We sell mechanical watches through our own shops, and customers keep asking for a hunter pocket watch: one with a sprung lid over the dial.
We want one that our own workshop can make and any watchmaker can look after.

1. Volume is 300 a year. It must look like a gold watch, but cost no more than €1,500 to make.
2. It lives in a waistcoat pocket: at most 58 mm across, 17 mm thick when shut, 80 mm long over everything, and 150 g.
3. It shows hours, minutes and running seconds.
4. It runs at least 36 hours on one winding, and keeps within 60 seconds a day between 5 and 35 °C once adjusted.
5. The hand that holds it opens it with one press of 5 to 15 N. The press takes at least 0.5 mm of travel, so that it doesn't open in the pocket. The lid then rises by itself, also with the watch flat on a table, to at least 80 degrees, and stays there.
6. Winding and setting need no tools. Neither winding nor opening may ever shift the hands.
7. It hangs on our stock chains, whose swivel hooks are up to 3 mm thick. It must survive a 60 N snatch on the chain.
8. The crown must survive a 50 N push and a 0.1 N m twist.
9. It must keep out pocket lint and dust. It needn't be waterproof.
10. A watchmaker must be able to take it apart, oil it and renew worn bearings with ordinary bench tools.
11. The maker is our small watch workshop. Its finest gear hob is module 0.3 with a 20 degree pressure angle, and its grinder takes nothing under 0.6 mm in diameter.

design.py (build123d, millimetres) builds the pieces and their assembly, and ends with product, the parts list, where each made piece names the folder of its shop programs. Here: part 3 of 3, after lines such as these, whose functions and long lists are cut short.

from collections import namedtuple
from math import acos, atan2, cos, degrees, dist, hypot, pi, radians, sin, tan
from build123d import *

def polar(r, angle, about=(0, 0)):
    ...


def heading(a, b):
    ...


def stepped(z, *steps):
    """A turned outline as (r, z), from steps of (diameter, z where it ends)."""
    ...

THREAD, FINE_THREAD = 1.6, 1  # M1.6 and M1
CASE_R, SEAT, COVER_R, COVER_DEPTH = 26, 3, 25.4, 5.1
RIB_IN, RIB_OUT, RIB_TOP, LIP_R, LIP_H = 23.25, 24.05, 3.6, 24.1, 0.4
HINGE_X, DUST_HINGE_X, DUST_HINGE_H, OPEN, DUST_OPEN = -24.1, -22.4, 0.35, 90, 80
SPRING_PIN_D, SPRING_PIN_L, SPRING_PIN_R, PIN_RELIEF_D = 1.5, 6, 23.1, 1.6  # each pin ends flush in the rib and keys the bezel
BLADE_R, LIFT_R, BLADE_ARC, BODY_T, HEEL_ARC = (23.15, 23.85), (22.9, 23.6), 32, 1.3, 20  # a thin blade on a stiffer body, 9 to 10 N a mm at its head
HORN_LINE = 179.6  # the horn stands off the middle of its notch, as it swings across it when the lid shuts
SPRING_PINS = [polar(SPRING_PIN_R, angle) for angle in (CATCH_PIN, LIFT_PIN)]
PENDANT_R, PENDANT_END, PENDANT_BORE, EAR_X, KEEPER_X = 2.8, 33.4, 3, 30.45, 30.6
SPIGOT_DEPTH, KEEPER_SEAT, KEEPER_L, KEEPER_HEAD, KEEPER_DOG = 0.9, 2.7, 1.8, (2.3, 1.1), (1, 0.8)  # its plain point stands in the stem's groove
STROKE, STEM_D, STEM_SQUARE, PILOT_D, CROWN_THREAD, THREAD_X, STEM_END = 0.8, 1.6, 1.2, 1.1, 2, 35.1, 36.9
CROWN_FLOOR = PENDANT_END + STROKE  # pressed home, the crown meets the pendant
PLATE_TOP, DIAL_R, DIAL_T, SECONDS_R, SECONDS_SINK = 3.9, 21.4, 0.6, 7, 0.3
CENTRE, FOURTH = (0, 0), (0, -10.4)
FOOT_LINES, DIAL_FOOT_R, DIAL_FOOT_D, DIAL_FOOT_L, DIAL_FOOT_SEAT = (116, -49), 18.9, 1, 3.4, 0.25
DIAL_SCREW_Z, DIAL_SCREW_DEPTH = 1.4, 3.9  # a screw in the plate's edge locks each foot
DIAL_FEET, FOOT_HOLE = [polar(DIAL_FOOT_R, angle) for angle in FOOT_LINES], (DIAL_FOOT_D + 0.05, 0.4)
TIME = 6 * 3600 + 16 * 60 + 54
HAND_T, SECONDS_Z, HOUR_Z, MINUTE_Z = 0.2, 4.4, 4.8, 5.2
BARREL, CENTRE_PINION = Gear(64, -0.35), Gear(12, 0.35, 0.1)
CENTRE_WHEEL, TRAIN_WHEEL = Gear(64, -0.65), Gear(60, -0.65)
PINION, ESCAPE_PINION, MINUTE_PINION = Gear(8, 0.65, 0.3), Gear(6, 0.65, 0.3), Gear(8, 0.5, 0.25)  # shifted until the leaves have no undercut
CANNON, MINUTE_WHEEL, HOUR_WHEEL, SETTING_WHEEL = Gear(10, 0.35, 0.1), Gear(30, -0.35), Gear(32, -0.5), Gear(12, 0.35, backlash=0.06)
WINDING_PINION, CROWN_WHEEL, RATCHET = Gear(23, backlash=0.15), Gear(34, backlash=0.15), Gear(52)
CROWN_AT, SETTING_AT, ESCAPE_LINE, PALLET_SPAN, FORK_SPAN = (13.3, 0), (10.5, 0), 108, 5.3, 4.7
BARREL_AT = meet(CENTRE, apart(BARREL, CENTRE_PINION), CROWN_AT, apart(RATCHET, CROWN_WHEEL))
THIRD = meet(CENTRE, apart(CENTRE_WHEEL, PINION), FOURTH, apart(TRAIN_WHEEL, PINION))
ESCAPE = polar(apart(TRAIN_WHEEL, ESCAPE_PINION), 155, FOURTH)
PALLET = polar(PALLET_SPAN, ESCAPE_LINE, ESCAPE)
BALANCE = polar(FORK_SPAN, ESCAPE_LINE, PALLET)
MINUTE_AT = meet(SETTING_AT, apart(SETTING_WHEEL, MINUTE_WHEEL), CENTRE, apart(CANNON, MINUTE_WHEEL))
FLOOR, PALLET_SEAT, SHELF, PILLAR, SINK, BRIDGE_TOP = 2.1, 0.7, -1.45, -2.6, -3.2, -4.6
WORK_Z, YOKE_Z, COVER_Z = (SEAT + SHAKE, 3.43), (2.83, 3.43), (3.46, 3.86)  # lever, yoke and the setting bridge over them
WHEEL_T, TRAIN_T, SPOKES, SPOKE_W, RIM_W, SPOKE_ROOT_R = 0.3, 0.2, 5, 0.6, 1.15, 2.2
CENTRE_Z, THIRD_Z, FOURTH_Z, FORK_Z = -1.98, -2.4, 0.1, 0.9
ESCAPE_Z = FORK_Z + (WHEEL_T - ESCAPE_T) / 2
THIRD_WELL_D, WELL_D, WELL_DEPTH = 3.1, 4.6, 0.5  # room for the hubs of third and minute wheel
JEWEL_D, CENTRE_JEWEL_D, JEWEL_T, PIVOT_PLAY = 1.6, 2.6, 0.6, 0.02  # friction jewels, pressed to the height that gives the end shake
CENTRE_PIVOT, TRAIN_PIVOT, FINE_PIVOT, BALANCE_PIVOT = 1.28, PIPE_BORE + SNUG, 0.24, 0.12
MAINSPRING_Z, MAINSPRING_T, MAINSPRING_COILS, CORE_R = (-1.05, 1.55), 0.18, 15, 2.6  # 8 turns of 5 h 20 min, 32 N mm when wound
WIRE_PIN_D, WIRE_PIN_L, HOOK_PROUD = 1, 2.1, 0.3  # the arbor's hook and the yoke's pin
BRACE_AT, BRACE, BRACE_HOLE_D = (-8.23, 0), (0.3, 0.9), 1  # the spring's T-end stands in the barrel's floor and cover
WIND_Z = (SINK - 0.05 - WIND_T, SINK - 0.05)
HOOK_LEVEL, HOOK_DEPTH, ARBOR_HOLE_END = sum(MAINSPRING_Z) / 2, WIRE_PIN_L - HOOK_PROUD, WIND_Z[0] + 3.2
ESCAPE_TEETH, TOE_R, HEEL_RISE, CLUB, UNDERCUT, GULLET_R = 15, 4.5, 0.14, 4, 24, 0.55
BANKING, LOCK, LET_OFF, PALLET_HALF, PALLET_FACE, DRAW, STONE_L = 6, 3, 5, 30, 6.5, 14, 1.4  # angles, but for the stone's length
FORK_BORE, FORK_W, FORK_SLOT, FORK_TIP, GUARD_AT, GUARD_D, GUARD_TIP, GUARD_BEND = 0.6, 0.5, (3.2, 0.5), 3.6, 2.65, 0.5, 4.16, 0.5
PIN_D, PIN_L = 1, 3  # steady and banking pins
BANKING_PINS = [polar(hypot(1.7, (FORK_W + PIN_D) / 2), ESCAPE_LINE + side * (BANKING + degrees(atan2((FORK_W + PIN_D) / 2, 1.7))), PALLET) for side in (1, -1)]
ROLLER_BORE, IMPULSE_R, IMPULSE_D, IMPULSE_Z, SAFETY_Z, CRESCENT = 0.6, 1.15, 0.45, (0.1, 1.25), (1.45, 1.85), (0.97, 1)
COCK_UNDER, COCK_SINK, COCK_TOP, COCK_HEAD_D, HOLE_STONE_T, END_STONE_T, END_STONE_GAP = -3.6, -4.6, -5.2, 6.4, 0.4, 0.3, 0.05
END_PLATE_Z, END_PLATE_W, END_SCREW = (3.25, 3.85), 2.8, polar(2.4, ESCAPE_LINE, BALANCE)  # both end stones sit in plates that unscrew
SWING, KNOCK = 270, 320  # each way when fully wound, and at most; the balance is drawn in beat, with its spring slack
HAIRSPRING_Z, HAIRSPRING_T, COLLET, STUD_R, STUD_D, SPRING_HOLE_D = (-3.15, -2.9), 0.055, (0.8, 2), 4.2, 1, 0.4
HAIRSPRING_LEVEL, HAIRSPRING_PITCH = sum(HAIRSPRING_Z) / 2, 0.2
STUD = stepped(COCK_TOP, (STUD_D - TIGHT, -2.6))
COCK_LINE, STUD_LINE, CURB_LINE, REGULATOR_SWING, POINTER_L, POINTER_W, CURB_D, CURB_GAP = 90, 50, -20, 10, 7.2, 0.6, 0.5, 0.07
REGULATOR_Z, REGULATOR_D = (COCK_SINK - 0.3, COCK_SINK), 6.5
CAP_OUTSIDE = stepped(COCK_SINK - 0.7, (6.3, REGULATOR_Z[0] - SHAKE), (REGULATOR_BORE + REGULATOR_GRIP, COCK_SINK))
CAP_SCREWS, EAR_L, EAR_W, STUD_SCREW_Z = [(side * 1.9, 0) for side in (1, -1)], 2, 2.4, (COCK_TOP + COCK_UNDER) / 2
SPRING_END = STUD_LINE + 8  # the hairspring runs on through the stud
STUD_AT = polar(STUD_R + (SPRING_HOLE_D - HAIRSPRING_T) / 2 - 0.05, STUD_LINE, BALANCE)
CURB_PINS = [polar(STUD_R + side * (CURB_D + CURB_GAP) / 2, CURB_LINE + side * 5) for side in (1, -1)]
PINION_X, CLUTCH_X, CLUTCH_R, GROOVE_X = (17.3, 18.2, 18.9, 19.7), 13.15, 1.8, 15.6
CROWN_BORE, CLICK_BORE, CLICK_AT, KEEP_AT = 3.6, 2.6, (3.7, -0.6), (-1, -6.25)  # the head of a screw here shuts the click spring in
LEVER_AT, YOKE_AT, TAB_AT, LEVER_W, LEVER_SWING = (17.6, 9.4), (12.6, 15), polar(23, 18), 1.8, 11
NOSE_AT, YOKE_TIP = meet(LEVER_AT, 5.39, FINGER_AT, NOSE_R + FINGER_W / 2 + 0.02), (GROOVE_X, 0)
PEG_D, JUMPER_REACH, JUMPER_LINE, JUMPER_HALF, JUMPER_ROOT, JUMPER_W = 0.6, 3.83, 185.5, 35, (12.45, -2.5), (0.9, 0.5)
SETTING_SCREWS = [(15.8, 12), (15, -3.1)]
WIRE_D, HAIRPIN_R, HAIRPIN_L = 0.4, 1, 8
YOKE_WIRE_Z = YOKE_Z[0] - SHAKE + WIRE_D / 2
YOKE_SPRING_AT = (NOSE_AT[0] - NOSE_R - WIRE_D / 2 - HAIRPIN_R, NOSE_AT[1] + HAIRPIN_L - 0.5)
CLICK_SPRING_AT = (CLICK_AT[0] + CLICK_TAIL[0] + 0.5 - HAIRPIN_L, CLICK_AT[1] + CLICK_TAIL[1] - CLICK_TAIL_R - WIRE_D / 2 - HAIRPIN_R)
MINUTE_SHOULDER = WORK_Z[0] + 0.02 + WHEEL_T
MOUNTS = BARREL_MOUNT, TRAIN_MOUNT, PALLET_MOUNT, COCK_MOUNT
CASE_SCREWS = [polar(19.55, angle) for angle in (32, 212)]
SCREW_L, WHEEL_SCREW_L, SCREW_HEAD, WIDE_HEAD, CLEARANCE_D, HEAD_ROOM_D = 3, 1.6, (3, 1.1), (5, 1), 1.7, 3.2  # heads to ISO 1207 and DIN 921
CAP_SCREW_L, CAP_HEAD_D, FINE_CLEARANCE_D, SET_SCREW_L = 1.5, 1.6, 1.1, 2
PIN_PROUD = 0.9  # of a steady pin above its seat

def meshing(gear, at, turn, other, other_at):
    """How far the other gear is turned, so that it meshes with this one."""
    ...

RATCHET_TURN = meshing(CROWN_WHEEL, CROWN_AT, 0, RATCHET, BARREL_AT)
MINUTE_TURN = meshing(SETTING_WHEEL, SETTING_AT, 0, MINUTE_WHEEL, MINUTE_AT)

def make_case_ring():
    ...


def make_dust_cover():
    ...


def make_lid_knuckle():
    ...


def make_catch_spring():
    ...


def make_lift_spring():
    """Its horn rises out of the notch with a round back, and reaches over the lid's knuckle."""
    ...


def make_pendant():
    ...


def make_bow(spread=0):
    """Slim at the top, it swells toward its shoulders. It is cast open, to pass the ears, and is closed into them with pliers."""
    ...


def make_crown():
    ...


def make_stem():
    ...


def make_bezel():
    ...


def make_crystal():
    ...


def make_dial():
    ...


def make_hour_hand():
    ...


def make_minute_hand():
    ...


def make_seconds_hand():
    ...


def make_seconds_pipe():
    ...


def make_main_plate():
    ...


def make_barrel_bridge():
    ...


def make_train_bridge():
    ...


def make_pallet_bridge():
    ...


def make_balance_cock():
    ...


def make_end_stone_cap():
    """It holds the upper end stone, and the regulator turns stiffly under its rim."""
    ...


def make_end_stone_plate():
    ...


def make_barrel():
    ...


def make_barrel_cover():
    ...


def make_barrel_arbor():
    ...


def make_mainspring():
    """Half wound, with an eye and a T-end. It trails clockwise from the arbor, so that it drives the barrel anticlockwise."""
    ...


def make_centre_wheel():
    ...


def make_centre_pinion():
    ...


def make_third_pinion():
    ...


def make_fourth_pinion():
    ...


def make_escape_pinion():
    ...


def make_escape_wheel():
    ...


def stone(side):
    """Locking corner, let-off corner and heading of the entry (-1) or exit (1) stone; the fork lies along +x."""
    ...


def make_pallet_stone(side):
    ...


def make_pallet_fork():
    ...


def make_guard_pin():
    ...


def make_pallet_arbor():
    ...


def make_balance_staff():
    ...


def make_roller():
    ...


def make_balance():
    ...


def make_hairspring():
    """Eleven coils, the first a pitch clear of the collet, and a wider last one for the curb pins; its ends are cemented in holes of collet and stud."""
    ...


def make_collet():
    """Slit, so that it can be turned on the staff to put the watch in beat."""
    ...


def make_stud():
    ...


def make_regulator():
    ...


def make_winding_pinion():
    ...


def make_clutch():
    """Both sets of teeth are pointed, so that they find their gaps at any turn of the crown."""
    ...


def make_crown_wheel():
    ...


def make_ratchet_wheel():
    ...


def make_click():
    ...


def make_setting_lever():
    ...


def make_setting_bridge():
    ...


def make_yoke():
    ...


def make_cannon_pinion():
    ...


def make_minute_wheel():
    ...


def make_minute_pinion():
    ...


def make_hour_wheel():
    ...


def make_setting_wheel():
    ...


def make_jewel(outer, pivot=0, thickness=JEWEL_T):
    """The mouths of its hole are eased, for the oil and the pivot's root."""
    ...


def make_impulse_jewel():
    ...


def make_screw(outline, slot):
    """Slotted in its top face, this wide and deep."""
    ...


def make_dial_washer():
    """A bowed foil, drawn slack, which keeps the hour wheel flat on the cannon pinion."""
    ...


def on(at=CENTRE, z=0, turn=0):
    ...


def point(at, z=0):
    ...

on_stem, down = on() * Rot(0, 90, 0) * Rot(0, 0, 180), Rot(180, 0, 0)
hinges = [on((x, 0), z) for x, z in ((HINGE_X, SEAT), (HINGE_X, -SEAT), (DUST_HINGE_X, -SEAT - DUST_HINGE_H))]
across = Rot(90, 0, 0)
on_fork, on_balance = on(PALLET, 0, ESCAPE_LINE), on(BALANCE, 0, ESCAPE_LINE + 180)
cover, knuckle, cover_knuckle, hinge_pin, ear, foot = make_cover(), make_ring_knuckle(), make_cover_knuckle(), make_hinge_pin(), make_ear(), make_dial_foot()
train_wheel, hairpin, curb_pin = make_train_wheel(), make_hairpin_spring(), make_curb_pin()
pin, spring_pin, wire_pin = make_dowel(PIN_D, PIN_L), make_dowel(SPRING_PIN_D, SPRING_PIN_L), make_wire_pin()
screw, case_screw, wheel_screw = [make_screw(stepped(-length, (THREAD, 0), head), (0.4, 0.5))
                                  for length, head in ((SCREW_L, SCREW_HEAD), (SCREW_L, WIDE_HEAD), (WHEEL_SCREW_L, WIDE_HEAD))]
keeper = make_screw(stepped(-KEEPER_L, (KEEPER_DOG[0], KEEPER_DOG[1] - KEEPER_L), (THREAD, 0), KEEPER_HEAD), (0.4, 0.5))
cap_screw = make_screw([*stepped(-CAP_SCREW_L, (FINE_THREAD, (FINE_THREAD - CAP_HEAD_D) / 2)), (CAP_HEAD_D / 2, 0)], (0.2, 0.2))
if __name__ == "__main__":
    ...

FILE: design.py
    set_screw = make_screw(stepped(-SET_SCREW_L, (FINE_THREAD, 0)), (0.2, 0.4))
    centre_jewel, train_jewel, fine_jewel = make_jewel(CENTRE_JEWEL_D, CENTRE_PIVOT), make_jewel(JEWEL_D, TRAIN_PIVOT), make_jewel(JEWEL_D, FINE_PIVOT)
    hole_stone, end_stone = make_jewel(JEWEL_D, BALANCE_PIVOT, HOLE_STONE_T), make_jewel(JEWEL_D, thickness=END_STONE_T)
    ends = FLOOR, PILLAR - JEWEL_T

    centre_turn = meshing(BARREL, BARREL_AT, RATCHET_TURN, CENTRE_PINION, CENTRE)
    lock, let_off = [complex(x + PALLET_SPAN, y) for x, y in stone(1)[:2]]
    toe = lock + (let_off - lock) * (abs(lock) - TOE_R) / (abs(lock) - abs(let_off))
    escape_turn = ESCAPE_LINE + heading(CENTRE, (toe.real, toe.imag)) - 0.3

    assembly = Compound(children=[
        on() * make_case_ring(),  # Case ring-1
        hinges[0] * Rot(0, -OPEN, 0) * Pos(-HINGE_X, 0) * cover,  # Lid-1
        on(z=-SEAT) * down * cover,  # Back-1
        on(z=-SEAT) * down * make_dust_cover(),  # Dust cover-1
        *[hinge * Rot(turn, 0, 0) * knuckle for hinge in hinges for turn in (90, -90)],  # Ring knuckle
        hinges[0] * across * Rot(0, 0, OPEN) * make_lid_knuckle(),  # Lid knuckle-1
        *[hinge * across * cover_knuckle for hinge in hinges[1:]],  # Cover knuckle
        *[hinge * across * hinge_pin for hinge in hinges],  # Hinge pin
        on() * make_catch_spring(),  # Catch spring-1
        on() * make_lift_spring(),  # Lift spring-1
        *[on(at, RIB_TOP - SPRING_PIN_L) * spring_pin for at in SPRING_PINS],  # Spring pin
        on_stem * make_pendant(),  # Pendant-1
        *[on((EAR_X, 0)) * Rot(turn, 0, 0) * ear for turn in (90, -90)],  # Ear
        on((EAR_X, 0)) * make_bow(),  # Bow-1
        on_stem * make_crown(),  # Crown-1
        on_stem * make_stem(),  # Stem-1
        on((KEEPER_X, 0), -KEEPER_SEAT) * down * keeper,  # Keeper screw-1
        on() * make_bezel(),  # Bezel-1
        on() * make_crystal(),  # Crystal-1
        on() * make_dial(),  # Dial-1
        *[on(at, PLATE_TOP + DIAL_FOOT_SEAT - DIAL_FOOT_L) * foot for at in DIAL_FEET],  # Dial foot
        *[on(CENTRE, DIAL_SCREW_Z, angle) * Pos(DIAL_FOOT_R + DIAL_FOOT_D / 2 + SET_SCREW_L, 0) * Rot(0, 90, 0) * set_screw for angle in FOOT_LINES],  # Set screw
        on(CENTRE, HOUR_Z, 90 - TIME / 120) * make_hour_hand(),  # Hour hand-1
        on(CENTRE, MINUTE_Z, 90 - TIME / 10) * make_minute_hand(),  # Minute hand-1
        on(FOURTH, SECONDS_Z, 90 - TIME * 6) * make_seconds_hand(),  # Seconds hand-1
        on(FOURTH) * make_seconds_pipe(),  # Seconds pipe-1
        on() * make_main_plate(),  # Main plate-1
        on() * make_barrel_bridge(),  # Barrel bridge-1
        on() * make_train_bridge(),  # Train bridge-1
        on() * make_pallet_bridge(),  # Pallet bridge-1
        on() * make_balance_cock(),  # Balance cock-1
        *[on(at, m.head) * down * screw for m in MOUNTS for at in m.screws],  # Bridge screw
        *[on(at, m.seat - PIN_PROUD) * pin for m in MOUNTS for at in m.pins],  # Steady pin
        *[on(at, -SEAT) * down * case_screw for at in CASE_SCREWS],  # Case screw
        *[on(CENTRE, z) * centre_jewel for z in ends],  # Centre jewel
        *[on(at, z) * train_jewel for at, z in ((THIRD, ends[0]), (THIRD, ends[1] - WELL_DEPTH), (FOURTH, ends[0]), (FOURTH, ends[1]))],  # Train jewel
        *[on(at, z) * fine_jewel for at, z in ((ESCAPE, ends[0]), (ESCAPE, ends[1]), (PALLET, FLOOR), (PALLET, PALLET_SEAT - JEWEL_T))],  # Escapement jewel
        *[on(BALANCE, z) * hole_stone for z in (END_PLATE_Z[0] - END_STONE_GAP - HOLE_STONE_T, COCK_SINK + END_STONE_GAP)],  # Balance jewel
        *[on(BALANCE, z) * end_stone for z in (END_PLATE_Z[0], COCK_SINK - END_STONE_T)],  # End stone
        on() * make_end_stone_plate(),  # End-stone plate-1
        on(BALANCE) * make_end_stone_cap(),  # End-stone cap-1
        *[on(BALANCE, CAP_OUTSIDE[0][1]) * Pos(at) * down * cap_screw for at in CAP_SCREWS],  # Cap screw
        *[on(at, z) * cap_screw for at, z in ((END_SCREW, END_PLATE_Z[1]), *[(at, COVER_Z[1]) for at in SETTING_SCREWS])],  # Cap screw
        on(BARREL_AT, 0, RATCHET_TURN) * make_barrel(),  # Barrel-1
        on(BARREL_AT, 0, RATCHET_TURN) * make_barrel_cover(),  # Barrel cover-1
        on(BARREL_AT, 0, RATCHET_TURN) * make_barrel_arbor(),  # Barrel arbor-1
        on(BARREL_AT, HOOK_LEVEL, RATCHET_TURN) * Pos(CORE_R - HOOK_DEPTH, 0) * Rot(0, 90, 0) * wire_pin,  # Arbor hook-1
        on(BARREL_AT, 0, RATCHET_TURN) * make_mainspring(),  # Mainspring-1
        on(CENTRE, 0, centre_turn) * make_centre_pinion(),  # Centre pinion-1
        on(CENTRE, CENTRE_Z + WHEEL_T) * down * make_centre_wheel(),  # Centre wheel-1
        on(THIRD, 0, meshing(CENTRE_WHEEL, CENTRE, 0, PINION, THIRD)) * make_third_pinion(),  # Third pinion-1
        on(THIRD, THIRD_Z + TRAIN_T) * down * train_wheel,  # Third wheel-1
        on(FOURTH, 0, meshing(TRAIN_WHEEL, THIRD, 0, PINION, FOURTH)) * make_fourth_pinion(),  # Fourth pinion-1
        on(FOURTH, FOURTH_Z) * train_wheel,  # Fourth wheel-1
        on(ESCAPE, 0, meshing(TRAIN_WHEEL, FOURTH, 0, ESCAPE_PINION, ESCAPE)) * make_escape_pinion(),  # Escape pinion-1
        on(ESCAPE, ESCAPE_Z, escape_turn) * make_escape_wheel(),  # Escape wheel-1
        on_fork * Pos(Z=FORK_Z) * make_pallet_fork(),  # Pallet fork-1
        on_fork * Pos(Z=FORK_Z) * make_pallet_stone(-1),  # Entry stone-1
        on_fork * Pos(Z=FORK_Z) * make_pallet_stone(1),  # Exit stone-1
        on_fork * Pos(GUARD_AT, 0, FORK_Z) * make_guard_pin(),  # Guard pin-1
        on_fork * make_pallet_arbor(),  # Pallet arbor-1
        *[on(at, PLATE_TOP - 0.05 - PIN_L) * pin for at in BANKING_PINS],  # Banking pin
        on_balance * make_balance_staff(),  # Balance staff-1
        on_balance * make_balance(),  # Balance-1
        on_balance * make_roller(),  # Roller-1
        on_balance * Pos(IMPULSE_R, 0) * make_impulse_jewel(),  # Impulse jewel-1
        on(BALANCE, 0, SPRING_END - 180) * make_hairspring(),  # Hairspring-1
        on(BALANCE, 0, SPRING_END - 180) * make_collet(),  # Collet-1
        on(STUD_AT, 0, STUD_LINE) * make_stud(),  # Stud-1
        on(STUD_AT, STUD_SCREW_Z, STUD_LINE) * Pos(STUD[0][0] + SET_SCREW_L, 0) * Rot(0, 90, 0) * set_screw,  # Set screw
        on(BALANCE) * make_regulator(),  # Regulator-1
        *[on(BALANCE, REGULATOR_Z[0]) * Pos(at) * curb_pin for at in CURB_PINS],  # Curb pin
        on_stem * make_winding_pinion(),  # Winding pinion-1
        on_stem * make_clutch(),  # Clutch-1
        on(CROWN_AT, WIND_Z[0]) * make_crown_wheel(),  # Crown wheel-1
        on(BARREL_AT, WIND_Z[0], RATCHET_TURN) * make_ratchet_wheel(),  # Ratchet wheel-1
        on(CLICK_AT, WIND_Z[0]) * make_click(),  # Click-1
        on(CLICK_SPRING_AT, SINK - WIRE_D / 2) * hairpin,  # Click spring-1
        *[on(at, z) * down * wheel_screw for at, z in ((BARREL_AT, WIND_Z[0]), *[(at, BRIDGE_TOP) for at in (CLICK_AT, KEEP_AT)])],  # Wheel screw
        on(CROWN_AT, BRIDGE_TOP) * down * wheel_screw,  # Crown wheel screw-1
        on(LEVER_AT) * make_setting_lever(),  # Setting lever-1
        on() * make_setting_bridge(),  # Setting bridge-1
        on() * make_yoke(),  # Yoke-1
        on(YOKE_TIP, WORK_Z[1] - WIRE_PIN_L) * wire_pin,  # Yoke pin-1
        on(YOKE_SPRING_AT, YOKE_WIRE_Z, -90) * hairpin,  # Yoke spring-1
        on(SETTING_AT) * make_setting_wheel(),  # Setting wheel-1
        on(MINUTE_AT, MINUTE_SHOULDER, MINUTE_TURN) * down * make_minute_wheel(),  # Minute wheel-1
        on(MINUTE_AT, 0, meshing(HOUR_WHEEL, CENTRE, 0, MINUTE_PINION, MINUTE_AT)) * make_minute_pinion(),  # Minute pinion-1
        on(CENTRE, 0, meshing(MINUTE_WHEEL, MINUTE_AT, MINUTE_TURN, CANNON, CENTRE)) * make_cannon_pinion(),  # Cannon pinion-1
        on() * make_hour_wheel(),  # Hour wheel-1
        on(CENTRE, WORK_Z[1] + WHEEL_T) * make_dial_washer(),  # Dial washer-1
    ])

    GOLD, STEEL, BLUED, BRASS, NICKEL, RUBY = "gold", "polished steel", "blackened steel", "brass", "nickel", "#a3123a plastic"

    def made(material, finish, *names, folder=None, **more):
        return {name: {"folder": folder or name.lower().replace(" ", "_").replace("-", "_"), "material": material, "finish": finish, **more} for name in names}

    def thread(male, d, pitch, start, end):
        return {"male": male, "d": d, "pitch": pitch, "from": [0, 0, start], "to": [0, 0, end]}

    def slotted(kind, length, d=THREAD, pitch=0.35, head=0, point=0, **hand):
        return {"bought": f"slotted {kind} M{d}x{length}", "material": "steel", "finish": STEEL, "threads": [{**thread(True, d, pitch, -head, point - length), **hand}]}

    def ruby(name):
        return {"bought": name, "material": "ruby", "finish": RUBY}

    def copies(name, count, first=1):
        return [f"{name}-{k}" for k in range(first, first + count)]

    def pivot(body, at, z=0, on="frame", **more):
        return {"name": body, "type": "hinge", "on": on, "moves": body, "at": point(at, z), "axis": UP, **more}

    def geared(follows, drive, pieces, gears):
        return {"follows": follows, "drive": drive, "between": [f"{name}-1" for name in pieces], "ratio": -gears[1].teeth / gears[0].teeth}

    def put(*names, way=None, travel=12, **more):
        return {"put": list(names), **({"from": way, "travel": travel} if way else {}), **more}

    def group(name, *steps):
        return {"group": name, "steps": list(steps)}

    UP, DOWN, OUT, IN, NOON, SIX = [0, 0, 1], [0, 0, -1], [1, 0, 0], [-1, 0, 0], [0, 1, 0], [0, -1, 0]
    (root_x, root_y), (lift_x, lift_y) = polar(sum(BLADE_R) / 2, BLADE_ARC), polar(sum(LIFT_R) / 2, 180 - HORN_LINE + BLADE_ARC)
    beat = [{"move": {"balance": side * SWING}, "seconds": 0.2} for side in (1, -1)]

    product = {
        "name": "Hunter pocket watch",
        "yearly": 300,
        "pieces": {
            **made("brass C360", GOLD, "Case ring", "Dust cover", "Bezel", "Pendant", "Ear"),
            **made("nickel silver", GOLD, "Lid", "Back", folder="cover"),  # brazing would leave brass too soft for the hinge's stop
            **made("brass C360", GOLD, "Crown", threads=[thread(False, CROWN_THREAD, 0.4, CROWN_FLOOR, STEM_END)]),
            **made("nickel silver", GOLD, "Ring knuckle", "Cover knuckle", "Lid knuckle"),
            **made("phosphor bronze", GOLD, "Bow", set=True),
            **made("nickel silver", NICKEL, "Main plate", "Barrel bridge", "Train bridge", "Pallet bridge", "Balance cock", "Pallet fork"),
            **made("nickel silver", NICKEL, "End-stone cap", "End-stone plate"),
            **made("copper", "white paint", "Dial"),
            **made("copper", "copper", "Dial foot"),
            **made("brass C360", BRASS, "Barrel", "Barrel cover", "Centre wheel", "Minute wheel", "Hour wheel", "Balance", "Roller", "Collet", "Stud", "Seconds pipe"),
            **made("brass C360", BRASS, "Third wheel", "Fourth wheel", folder="train_wheel"),
            **made("brass C260", BRASS, "Guard pin", "Curb pin"),
            **made("alloy steel 42CrMo4", STEEL, "Barrel arbor"),
            **made("stainless spring steel 301", STEEL, "Hinge pin"),
            # cut soft, then hardened and tempered; seats are ground, and pivots and leaves burnished
            **made("tool steel O1", STEEL, "Centre pinion", "Third pinion", "Fourth pinion", "Escape pinion", "Pallet arbor", "Balance staff", "Winding pinion", "Clutch"),
            # spring steel comes hardened and tempered, as strip, wire and rod, and is cut as it is
            **made("spring steel", "dark grey steel", "Catch spring", "Lift spring", flexible=True),
            **made("spring steel", "dark grey steel", "Setting lever"),
            **made("spring steel", STEEL, "Stem", threads=[thread(True, CROWN_THREAD, 0.4, THREAD_X, STEM_END)]),
            **made("spring steel", BLUED, "Hour hand", "Minute hand", "Seconds hand"),
            **made("spring steel", STEEL, "Minute pinion", "Cannon pinion", "Escape wheel", "Regulator", "Crown wheel", "Ratchet wheel", "Click", "Yoke", "Setting wheel"),
            **made("spring steel", STEEL, "Setting bridge", flexible=True),
            **made("spring steel", STEEL, "Arbor hook", "Yoke pin", folder="wire_pin"),

            **made("spring steel", STEEL, "Click spring", "Yoke spring", folder="hairpin_spring", flexible=True),
            "Crystal": {"bought": "domed watch glass 42.2 for hunter cases", "material": "glass", "finish": "clear", "grams": 2.1},
            "Mainspring": {"bought": "T-end mainspring 2.6 x 0.18 x 535", "material": "spring steel", "finish": STEEL, "flexible": True},
            "Hairspring": {"bought": "self-compensating flat hairspring 0.25 x 0.055, Nivarox, matched to the brass balance for 18000 beats an hour",
                           "material": "Nivarox spring alloy", "finish": STEEL, "flexible": True},
            "Dial washer": {"bought": "bowed dial washer 6 x 2.6, spring foil 0.04", "material": "phosphor bronze", "finish": BRASS, "flexible": True},
            "Centre jewel": ruby("ruby hole jewel 1.30 x 2.60"), "Train jewel": ruby("ruby hole jewel 0.50 x 1.60"),
            "Escapement jewel": ruby("ruby hole jewel 0.26 x 1.60"), "Balance jewel": ruby("ruby balance jewel 0.14 x 1.60"),
            "End stone": ruby("ruby end stone 1.60"), "Impulse jewel": ruby("ruby impulse pin 0.43, D section"),
            "Entry stone": ruby("ruby entry pallet stone 0.56"), "Exit stone": ruby("ruby exit pallet stone 0.54"),
            "Bridge screw": slotted("screw ISO 1207", SCREW_L), "Case screw": slotted("screw DIN 921", SCREW_L), "Wheel screw": slotted("wide-headed watch screw", WHEEL_SCREW_L),
            "Crown wheel screw": slotted("wide-headed left-hand watch screw", WHEEL_SCREW_L, left=True),  # so that winding tightens it
            "Keeper screw": slotted("dog-point watch screw", KEEPER_L, point=KEEPER_DOG[1]), "Set screw": slotted("set screw DIN 551", SET_SCREW_L, FINE_THREAD, 0.25),
            "Cap screw": slotted("countersunk watch screw", CAP_SCREW_L, FINE_THREAD, 0.25, head=(CAP_HEAD_D - FINE_THREAD) / 2),
            "Spring pin": {"bought": "ISO2338 1.5x6"}, "Steady pin": {"bought": "ISO2338 1x3"}, "Banking pin": {"bought": "ISO2338 1x3"},
        },
        "bodies": {
            "frame": ["Case ring-1"],
            "lid": ["Lid-1", "Lid knuckle-1"], "back": ["Back-1", "Cover knuckle-1"], "dust cover": ["Dust cover-1", "Cover knuckle-2"], "bow": ["Bow-1"],
            "crown": ["Stem-1", "Crown-1"], "clutch": ["Clutch-1"], "winding pinion": ["Winding pinion-1"], "crown wheel": ["Crown wheel-1"],
            "ratchet": ["Barrel arbor-1", "Arbor hook-1", "Ratchet wheel-1", "Wheel screw-1"], "click": ["Click-1"], "barrel": ["Barrel-1", "Barrel cover-1"],
            "centre": ["Centre pinion-1", "Centre wheel-1"], "cannon": ["Cannon pinion-1", "Minute hand-1"], "third": ["Third pinion-1", "Third wheel-1"],
            "fourth": ["Fourth pinion-1", "Fourth wheel-1", "Seconds pipe-1", "Seconds hand-1"], "escape": ["Escape pinion-1", "Escape wheel-1"],
            "fork": ["Pallet arbor-1", "Pallet fork-1", "Entry stone-1", "Exit stone-1", "Guard pin-1"],
            "balance": ["Balance staff-1", "Balance-1", "Roller-1", "Impulse jewel-1", "Collet-1"], "regulator": ["Regulator-1", *copies("Curb pin", 2)],
            "minute wheel": ["Minute pinion-1", "Minute wheel-1"], "hour wheel": ["Hour wheel-1", "Hour hand-1"], "setting wheel": ["Setting wheel-1"],
            "lever": ["Setting lever-1"], "yoke": ["Yoke-1", "Yoke pin-1"],
        },
        "joins": [
            # silver brazed
            *[[name, "Case ring-1", "solder"] for name in ("Pendant-1", *copies("Ring knuckle", 6))],
            *[[name, "Pendant-1", "solder"] for name in copies("Ear", 2)], *[[name, "Dial-1", "solder"] for name in copies("Dial foot", 2)],
            ["Lid knuckle-1", "Lid-1", "solder"], ["Cover knuckle-1", "Back-1", "solder"], ["Cover knuckle-2", "Dust cover-1", "solder"],
            # cemented
            ["Crystal-1", "Bezel-1", "glue"], ["Entry stone-1", "Pallet fork-1", "glue"], ["Exit stone-1", "Pallet fork-1", "glue"], ["Impulse jewel-1", "Roller-1", "glue"],
            # thread lock, as turning back would undo the crown
            ["Crown-1", "Stem-1", "glue"],
            # driven in
            *[[f"Hinge pin-{(k + 1) // 2}", f"Ring knuckle-{k}", "press"] for k in range(1, 7)],
            *[[name, "Case ring-1", "press"] for name in ("Bezel-1", *copies("Spring pin", 2))],
            *[[name, "Main plate-1", "press"] for name in (*copies("Steady pin", 8), *copies("Banking pin", 2), "Centre jewel-1", "Train jewel-1", "Train jewel-3",
                                                          "Escapement jewel-1", "Escapement jewel-3", "Balance jewel-1")],
            ["Centre jewel-2", "Barrel bridge-1", "press"], ["Train jewel-2", "Barrel bridge-1", "press"],
            ["Train jewel-4", "Train bridge-1", "press"], ["Escapement jewel-2", "Train bridge-1", "press"], ["Escapement jewel-4", "Pallet bridge-1", "press"],
            ["Balance jewel-2", "Balance cock-1", "press"], ["End stone-1", "End-stone plate-1", "press"], ["End stone-2", "End-stone cap-1", "press"],
            *[[name, "Regulator-1", "press"] for name in copies("Curb pin", 2)],
            *[[f"{name} pinion-1", f"{name} wheel-1", "press"] for name in ("Centre", "Third", "Fourth", "Escape", "Minute")],
            *[[f"{a}-1", f"{b}-1", "press"] for a, b in (
                ("Barrel cover", "Barrel"), ("Pallet fork", "Pallet arbor"), ("Guard pin", "Pallet fork"), ("Balance", "Balance staff"),
                ("Roller", "Balance staff"), ("Collet", "Balance staff"), ("Yoke pin", "Yoke"), ("Arbor hook", "Barrel arbor"),
                ("Hour hand", "Hour wheel"), ("Minute hand", "Cannon pinion"), ("Seconds hand", "Seconds pipe"), ("Seconds pipe", "Fourth pinion"))],
        ],
        "joints": [
            {"name": "crown", "type": "turn-slide", "on": "frame", "moves": "crown", "at": point((KEEPER_X, 0)), "axis": IN, "range": {"slide": [0, STROKE]}},
            {"name": "lid", "type": "hinge", "on": "frame", "moves": "lid", "at": point((HINGE_X, 0), SEAT), "axis": NOON, "range": [0, OPEN],
             "after": {"crown.slide": STROKE}, "holds_by": ["Catch spring-1", "Lid-1"]},
            {"name": "back", "type": "hinge", "on": "frame", "moves": "back", "at": point((HINGE_X, 0), -SEAT), "axis": NOON, "range": [0, OPEN],
             "holds_by": ["Back-1", "Case ring-1"], "lifted": True},
            {"name": "dust cover", "type": "hinge", "on": "frame", "moves": "dust cover", "at": point((DUST_HINGE_X, 0), -SEAT - DUST_HINGE_H), "axis": NOON,
             "range": [0, DUST_OPEN], "after": {"back": OPEN}, "holds_by": ["Dust cover-1", "Case ring-1"], "lifted": True},
            {"name": "bow", "type": "hinge", "on": "frame", "moves": "bow", "at": point((EAR_X, 0)), "axis": SIX, "range": [-135, 135],
             "holds_by": ["Bow-1", "Ear-1"], "lifted": True},
            {"name": "clutch", "type": "turn-slide", "on": "frame", "moves": "clutch", "at": point((GROOVE_X, 0)), "axis": IN, "range": {"slide": [0, 1]}},
            {"name": "winding pinion", "type": "hinge", "on": "frame", "moves": "winding pinion", "at": point((PINION_X[2], 0)), "axis": IN},
            pivot("crown wheel", CROWN_AT, SINK), pivot("ratchet", BARREL_AT), pivot("click", CLICK_AT, SINK, range=[-7, 0]),
            pivot("barrel", BARREL_AT), pivot("centre", CENTRE), pivot("third", THIRD), pivot("fourth", FOURTH), pivot("escape", ESCAPE),
            pivot("fork", PALLET, FORK_Z, range=[-BANKING, BANKING]),
            pivot("balance", BALANCE, range=[-KNOCK, KNOCK]),
            pivot("regulator", BALANCE, COCK_SINK, range=[-REGULATOR_SWING, REGULATOR_SWING], holds_by=["Regulator-1", "End-stone cap-1"]),
            pivot("cannon", CENTRE, PLATE_TOP, "centre", holds_by=["Cannon pinion-1", "Centre pinion-1"]),
            pivot("hour wheel", CENTRE, PLATE_TOP),
            pivot("minute wheel", MINUTE_AT, SEAT), pivot("setting wheel", SETTING_AT, SEAT),
            pivot("lever", LEVER_AT, SEAT, range=[0, LEVER_SWING], holds_by=["Setting lever-1", "Setting bridge-1"]), pivot("yoke", YOKE_AT, SEAT, range=[-4, 0]),
        ],
        "limbs": [
            {"name": "catch", "of": "Catch spring-1", "box": [[root_x - 1, -root_y, -2], [CASE_R, 4, 5]], "at": [root_x, -root_y, 0], "axis": UP, "range": [0, 6]},
            {"name": "lift", "of": "Lift spring-1", "box": [[-CASE_R, -2, -2], [1 - lift_x, lift_y, 5]], "at": [-lift_x, lift_y, 0], "axis": UP, "range": [0, 6.6]},
            {"name": "jumper", "of": "Setting bridge-1", "box": [[11.6, -1.5, 3], [13.9, 10.3, 4]], "at": [JUMPER_ROOT[0], -1.5, COVER_Z[0]], "axis": UP, "range": [0, 4]},
        ],
        "stops": [
            {"joint": "lid", "at": 0, "between": ["Lid-1", "Case ring-1"]}, {"joint": "lid", "at": OPEN, "between": ["Lid-1", "Case ring-1"]},
            {"joint": "crown.slide", "at": 0, "between": ["Stem-1", "Keeper screw-1"]}, {"joint": "crown.slide", "at": STROKE, "between": ["Crown-1", "Pendant-1"]},
            {"joint": "back", "at": OPEN, "between": ["Back-1", "Case ring-1"]},
            *[{"joint": "regulator", "at": at, "between": ["Regulator-1", "Balance cock-1"]} for at in (-REGULATOR_SWING, REGULATOR_SWING)],
            *[{"joint": "lever", "at": at, "between": ["Setting lever-1", "Main plate-1"]} for at in (0, LEVER_SWING)],
        ],
        "couples": [
            {"follows": "clutch.turn", "drive": "crown.turn", "ratio": 1, "between": ["Clutch-1", "Stem-1"]},
            {"follows": "clutch.slide", "drive": "yoke", "ratio": -radians(YOKE_AT[1]), "between": ["Clutch-1", "Yoke pin-1"]},
            geared("crown wheel", "winding pinion", ("Crown wheel", "Winding pinion"), (CROWN_WHEEL, WINDING_PINION)),
            geared("ratchet", "crown wheel", ("Ratchet wheel", "Crown wheel"), (RATCHET, CROWN_WHEEL)),
            geared("fourth", "escape", ("Fourth wheel", "Escape pinion"), (TRAIN_WHEEL, ESCAPE_PINION)),
            geared("third", "fourth", ("Third wheel", "Fourth pinion"), (TRAIN_WHEEL, PINION)),
            geared("centre", "third", ("Centre wheel", "Third pinion"), (CENTRE_WHEEL, PINION)),
            geared("barrel", "centre", ("Barrel", "Centre pinion"), (BARREL, CENTRE_PINION)),
            # the cannon pinion turns with the centre arbor, and slips on it
            *[geared("minute wheel", drive, ("Minute wheel", "Cannon pinion"), (MINUTE_WHEEL, CANNON)) for drive in ("centre", "cannon")],
            geared("hour wheel", "minute wheel", ("Hour wheel", "Minute pinion"), (HOUR_WHEEL, MINUTE_PINION)),
            geared("setting wheel", "minute wheel", ("Setting wheel", "Minute wheel"), (SETTING_WHEEL, MINUTE_WHEEL)),
        ],
        "followers": [
            {"joint": "catch", "between": ["catch", "Stem-1"], "toward": -1},
            {"joint": "lift", "between": ["lift", "Lid knuckle-1"], "toward": -1},
            {"joint": "jumper", "between": ["jumper", "Setting lever-1"], "toward": -1},
            {"joint": "click", "between": ["Click-1", "Ratchet wheel-1"], "toward": 1},
            {"joint": "yoke", "between": ["Yoke-1", "Setting lever-1"], "toward": 1},
            # the clutch drives the winding pinion or, with the lever out, the setting wheel, which makes the cannon pinion slip
            {"joint": "winding pinion", "between": ["Winding pinion-1", "Clutch-1"], "pushed": True},
            {"joint": "cannon", "between": ["Setting wheel-1", "Clutch-1"], "pushed": True},
            {"joint": "fork", "between": ["Pallet fork-1", "Impulse jewel-1"], "pushed": True},
            {"joint": "escape", "between": ["Escape wheel-1", "Entry stone-1", "Exit stone-1"], "toward": 1, "runs_on": 360 / ESCAPE_TEETH},
        ],
        "springs": [
            {"copy": "Mainspring-1", "from": ["ratchet", point(polar(CORE_R, RATCHET_TURN, BARREL_AT), HOOK_LEVEL)],
             "to": ["barrel", point(polar(BRACE_AT[0], RATCHET_TURN, BARREL_AT), HOOK_LEVEL)]},
            {"copy": "Hairspring-1", "from": ["frame", point(STUD_AT, HAIRSPRING_LEVEL)], "to": ["balance", point(polar(-COLLET[1] / 2, SPRING_END, BALANCE), HAIRSPRING_LEVEL)]},
            {"copy": "Click spring-1", "from": ["frame", point((CLICK_SPRING_AT[0] + HAIRPIN_L, CLICK_SPRING_AT[1] - HAIRPIN_R), SINK - WIRE_D / 2)],
             "to": ["click", point((CLICK_SPRING_AT[0] + HAIRPIN_L, CLICK_SPRING_AT[1] + HAIRPIN_R), SINK - WIRE_D / 2)]},
            {"copy": "Yoke spring-1", "from": ["frame", point((YOKE_SPRING_AT[0] - HAIRPIN_R, YOKE_SPRING_AT[1] - HAIRPIN_L), YOKE_WIRE_Z)],
             "to": ["yoke", point((YOKE_SPRING_AT[0] + HAIRPIN_R, YOKE_SPRING_AT[1] - HAIRPIN_L), YOKE_WIRE_Z)]},
        ],
        "order": [
            group("pendant", put("Pendant-1"), put("Ear-1", way=SIX), put("Ear-2", way=NOON)),
            put("Case ring-1"), put("@pendant", way=OUT),
            put(*copies("Ring knuckle", 2), way=UP), put(*copies("Ring knuckle", 4, 3), way=DOWN),
            group("lid", put("Lid-1"), put("Lid knuckle-1", way=OUT)),
            group("back", put("Back-1"), put("Cover knuckle-1", way=UP)),
            group("dust cover", put("Dust cover-1"), put("Cover knuckle-2", way=UP)),
            put("Catch spring-1", path=[[-3.2, 0, 0], [-2, 4, 0], [0, 0, 15]]), put("Lift spring-1", path=[[3.6, -0.3, 0], [2, -4, 0], [0, 0, 15]]),
            put(*copies("Spring pin", 2), way=UP),
            *[group(name.lower(), put(f"{name} pinion-1"), put(f"{name} wheel-1", way=way))
              for name, way in (("Centre", DOWN), ("Third", DOWN), ("Fourth", UP), ("Escape", UP), ("Minute", DOWN))],
            group("nested wheels", put("@fourth"), put("@centre", way=NOON, travel=20)),
            group("fork", put("Pallet fork-1"), put("Entry stone-1", "Exit stone-1", "Guard pin-1", way=UP), put("Pallet arbor-1", way=DOWN)),
            group("arbor", put("Barrel arbor-1"), put("Arbor hook-1", way=[*polar(1, RATCHET_TURN), 0])),
            group("barrel", put("Barrel-1"), put("@arbor", way=UP), put("Mainspring-1", in_place="wound"), put("Barrel cover-1", way=UP)),
            group("balance", put("Balance staff-1"), put("Balance-1", way=DOWN), put("Roller-1", way=UP), put("Impulse jewel-1", way=UP),
                  put("Collet-1", way=DOWN), put("Hairspring-1", in_place="threaded"), put("Stud-1", way=IN, travel=1.2)),
            group("barrel bridge", put("Barrel bridge-1"), put("Centre jewel-2", "Train jewel-2", way=UP)),
            group("train bridge", put("Train bridge-1"), put("Train jewel-4", "Escapement jewel-2", way=UP)),
            group("pallet bridge", put("Pallet bridge-1"), put("Escapement jewel-4", way=UP)),
            group("cap", put("End-stone cap-1"), put("End stone-2", "Regulator-1", way=UP), put(*copies("Curb pin", 2), way=DOWN)),
            group("cock", put("Balance cock-1"), put("Balance jewel-2", way=DOWN), put("@cap", way=DOWN), put(*copies("Cap screw", 2), way=DOWN),
                  put("@balance", way=UP), put("Set screw-3", way=[*polar(1, STUD_LINE), 0])),
            group("end plate", put("End-stone plate-1"), put("End stone-1", way=DOWN)),
            group("seconds hand", put("Seconds pipe-1"), put("Seconds hand-1", way=UP)),
            group("yoke", put("Yoke-1"), put("Yoke pin-1", way=DOWN)),
            group("dial", put("Dial-1"), put(*copies("Dial foot", 2), way=DOWN)),
            group("bezel", put("Bezel-1"), put("Crystal-1", way=UP)),
            group("movement", put("Main plate-1"),
                  put(*copies("Steady pin", 8), *copies("Banking pin", 2), "Centre jewel-1", "Train jewel-1", "Train jewel-3", "Escapement jewel-1",
                      "Escapement jewel-3", "Balance jewel-1", way=DOWN), put("@end plate", way=UP), put("Cap screw-3", way=UP),
                  put("@escape", way=DOWN), put("@fork", way=DOWN), put("@pallet bridge", way=DOWN), put("Bridge screw-5", way=DOWN),
                  put("@barrel", way=DOWN), put("@nested wheels", way=DOWN), put("@third", way=DOWN),
                  put("@train bridge", "@barrel bridge", way=DOWN), put(*copies("Bridge screw", 4), way=DOWN),
                  put("Crown wheel-1", way=DOWN), put("Ratchet wheel-1", way=DOWN), put("Click-1", way=DOWN), put("Click spring-1", way=DOWN),
                  put(*copies("Wheel screw", 3), "Crown wheel screw-1", way=DOWN), put("@cock", way=DOWN), put("Bridge screw-6", way=DOWN),
                  put("Winding pinion-1", way=UP), put("Clutch-1", path=[[-0.5, 0, 0], [0, 0, 12]]),
                  put("Setting wheel-1", "Cannon pinion-1", "Setting lever-1", way=UP), put("@yoke", "@minute", way=UP), put("Hour wheel-1", "Yoke spring-1", way=UP),
                  put("Setting bridge-1", way=UP), put(*copies("Cap screw", 2, 4), way=UP), put("Dial washer-1", way=UP), put("@dial", way=UP),
                  *[put(name, way=[*polar(1, angle), 0]) for name, angle in zip(copies("Set screw", 2), FOOT_LINES)]),
            put("@movement", way=UP, travel=15), put(*copies("Case screw", 2), way=DOWN),
            put("Stem-1", way=OUT, travel=30), put("Keeper screw-1", way=DOWN), put("Crown-1", way=OUT),
            put("@seconds hand", way=UP), put("Hour hand-1", way=UP), put("Minute hand-1", way=UP), put("@bezel", way=UP),
            put("@dust cover", way=DOWN), put("Hinge pin-3", way=NOON, travel=30), put("@back", way=DOWN), put("Hinge pin-2", way=NOON, travel=30),
            put("@lid", way=IN), put("Hinge pin-1", way=NOON, travel=30), put("Bow-1", way=UP),
        ],
        "show": [
            {"move": {"crown.turn": 360}, "seconds": 1}, *beat * 5,
            {"move": {"lever": LEVER_SWING}, "seconds": 0.3}, {"move": {"crown.turn": 0}, "seconds": 1}, {"move": {"lever": 0}, "seconds": 0.3},
            {"move": {"crown.slide": STROKE}, "seconds": 0.2}, {"move": {"lid": OPEN}, "seconds": 0.9}, {"move": {"crown.slide": 0}, "seconds": 0.3},
            {"move": {"crown.slide": STROKE}, "seconds": 0.2}, {"move": {"lid": 0}, "seconds": 0.5}, {"move": {"crown.slide": 0}, "seconds": 0.2},
        ],
        # each bridge is screwed to the plate, in line on its bearing holes, and the holes of its steady pins are reamed through both
        "tolerances": {"together": [["Main plate", name] for name in ("Barrel bridge", "Train bridge", "Pallet bridge", "Balance cock")]},
        "stands": False,
        "spec": {"size": [None, 2 * CASE_R, None], "grams": 110, "run_hours": 36,
                 "work": [{"drive": "crown.slide", "by": "finger", "out": "catch", "travel": 3},
                          {"drive": "lever", "by": "finger", "out": "clutch.slide", "travel": 0.9}],
                 "loads": [{"on": "Bow-1", "newtons": 60, "way": OUT}, {"joint": "crown.slide", "newtons": 50}, {"joint": "crown.turn", "newton_metres": 0.1}]},
    }
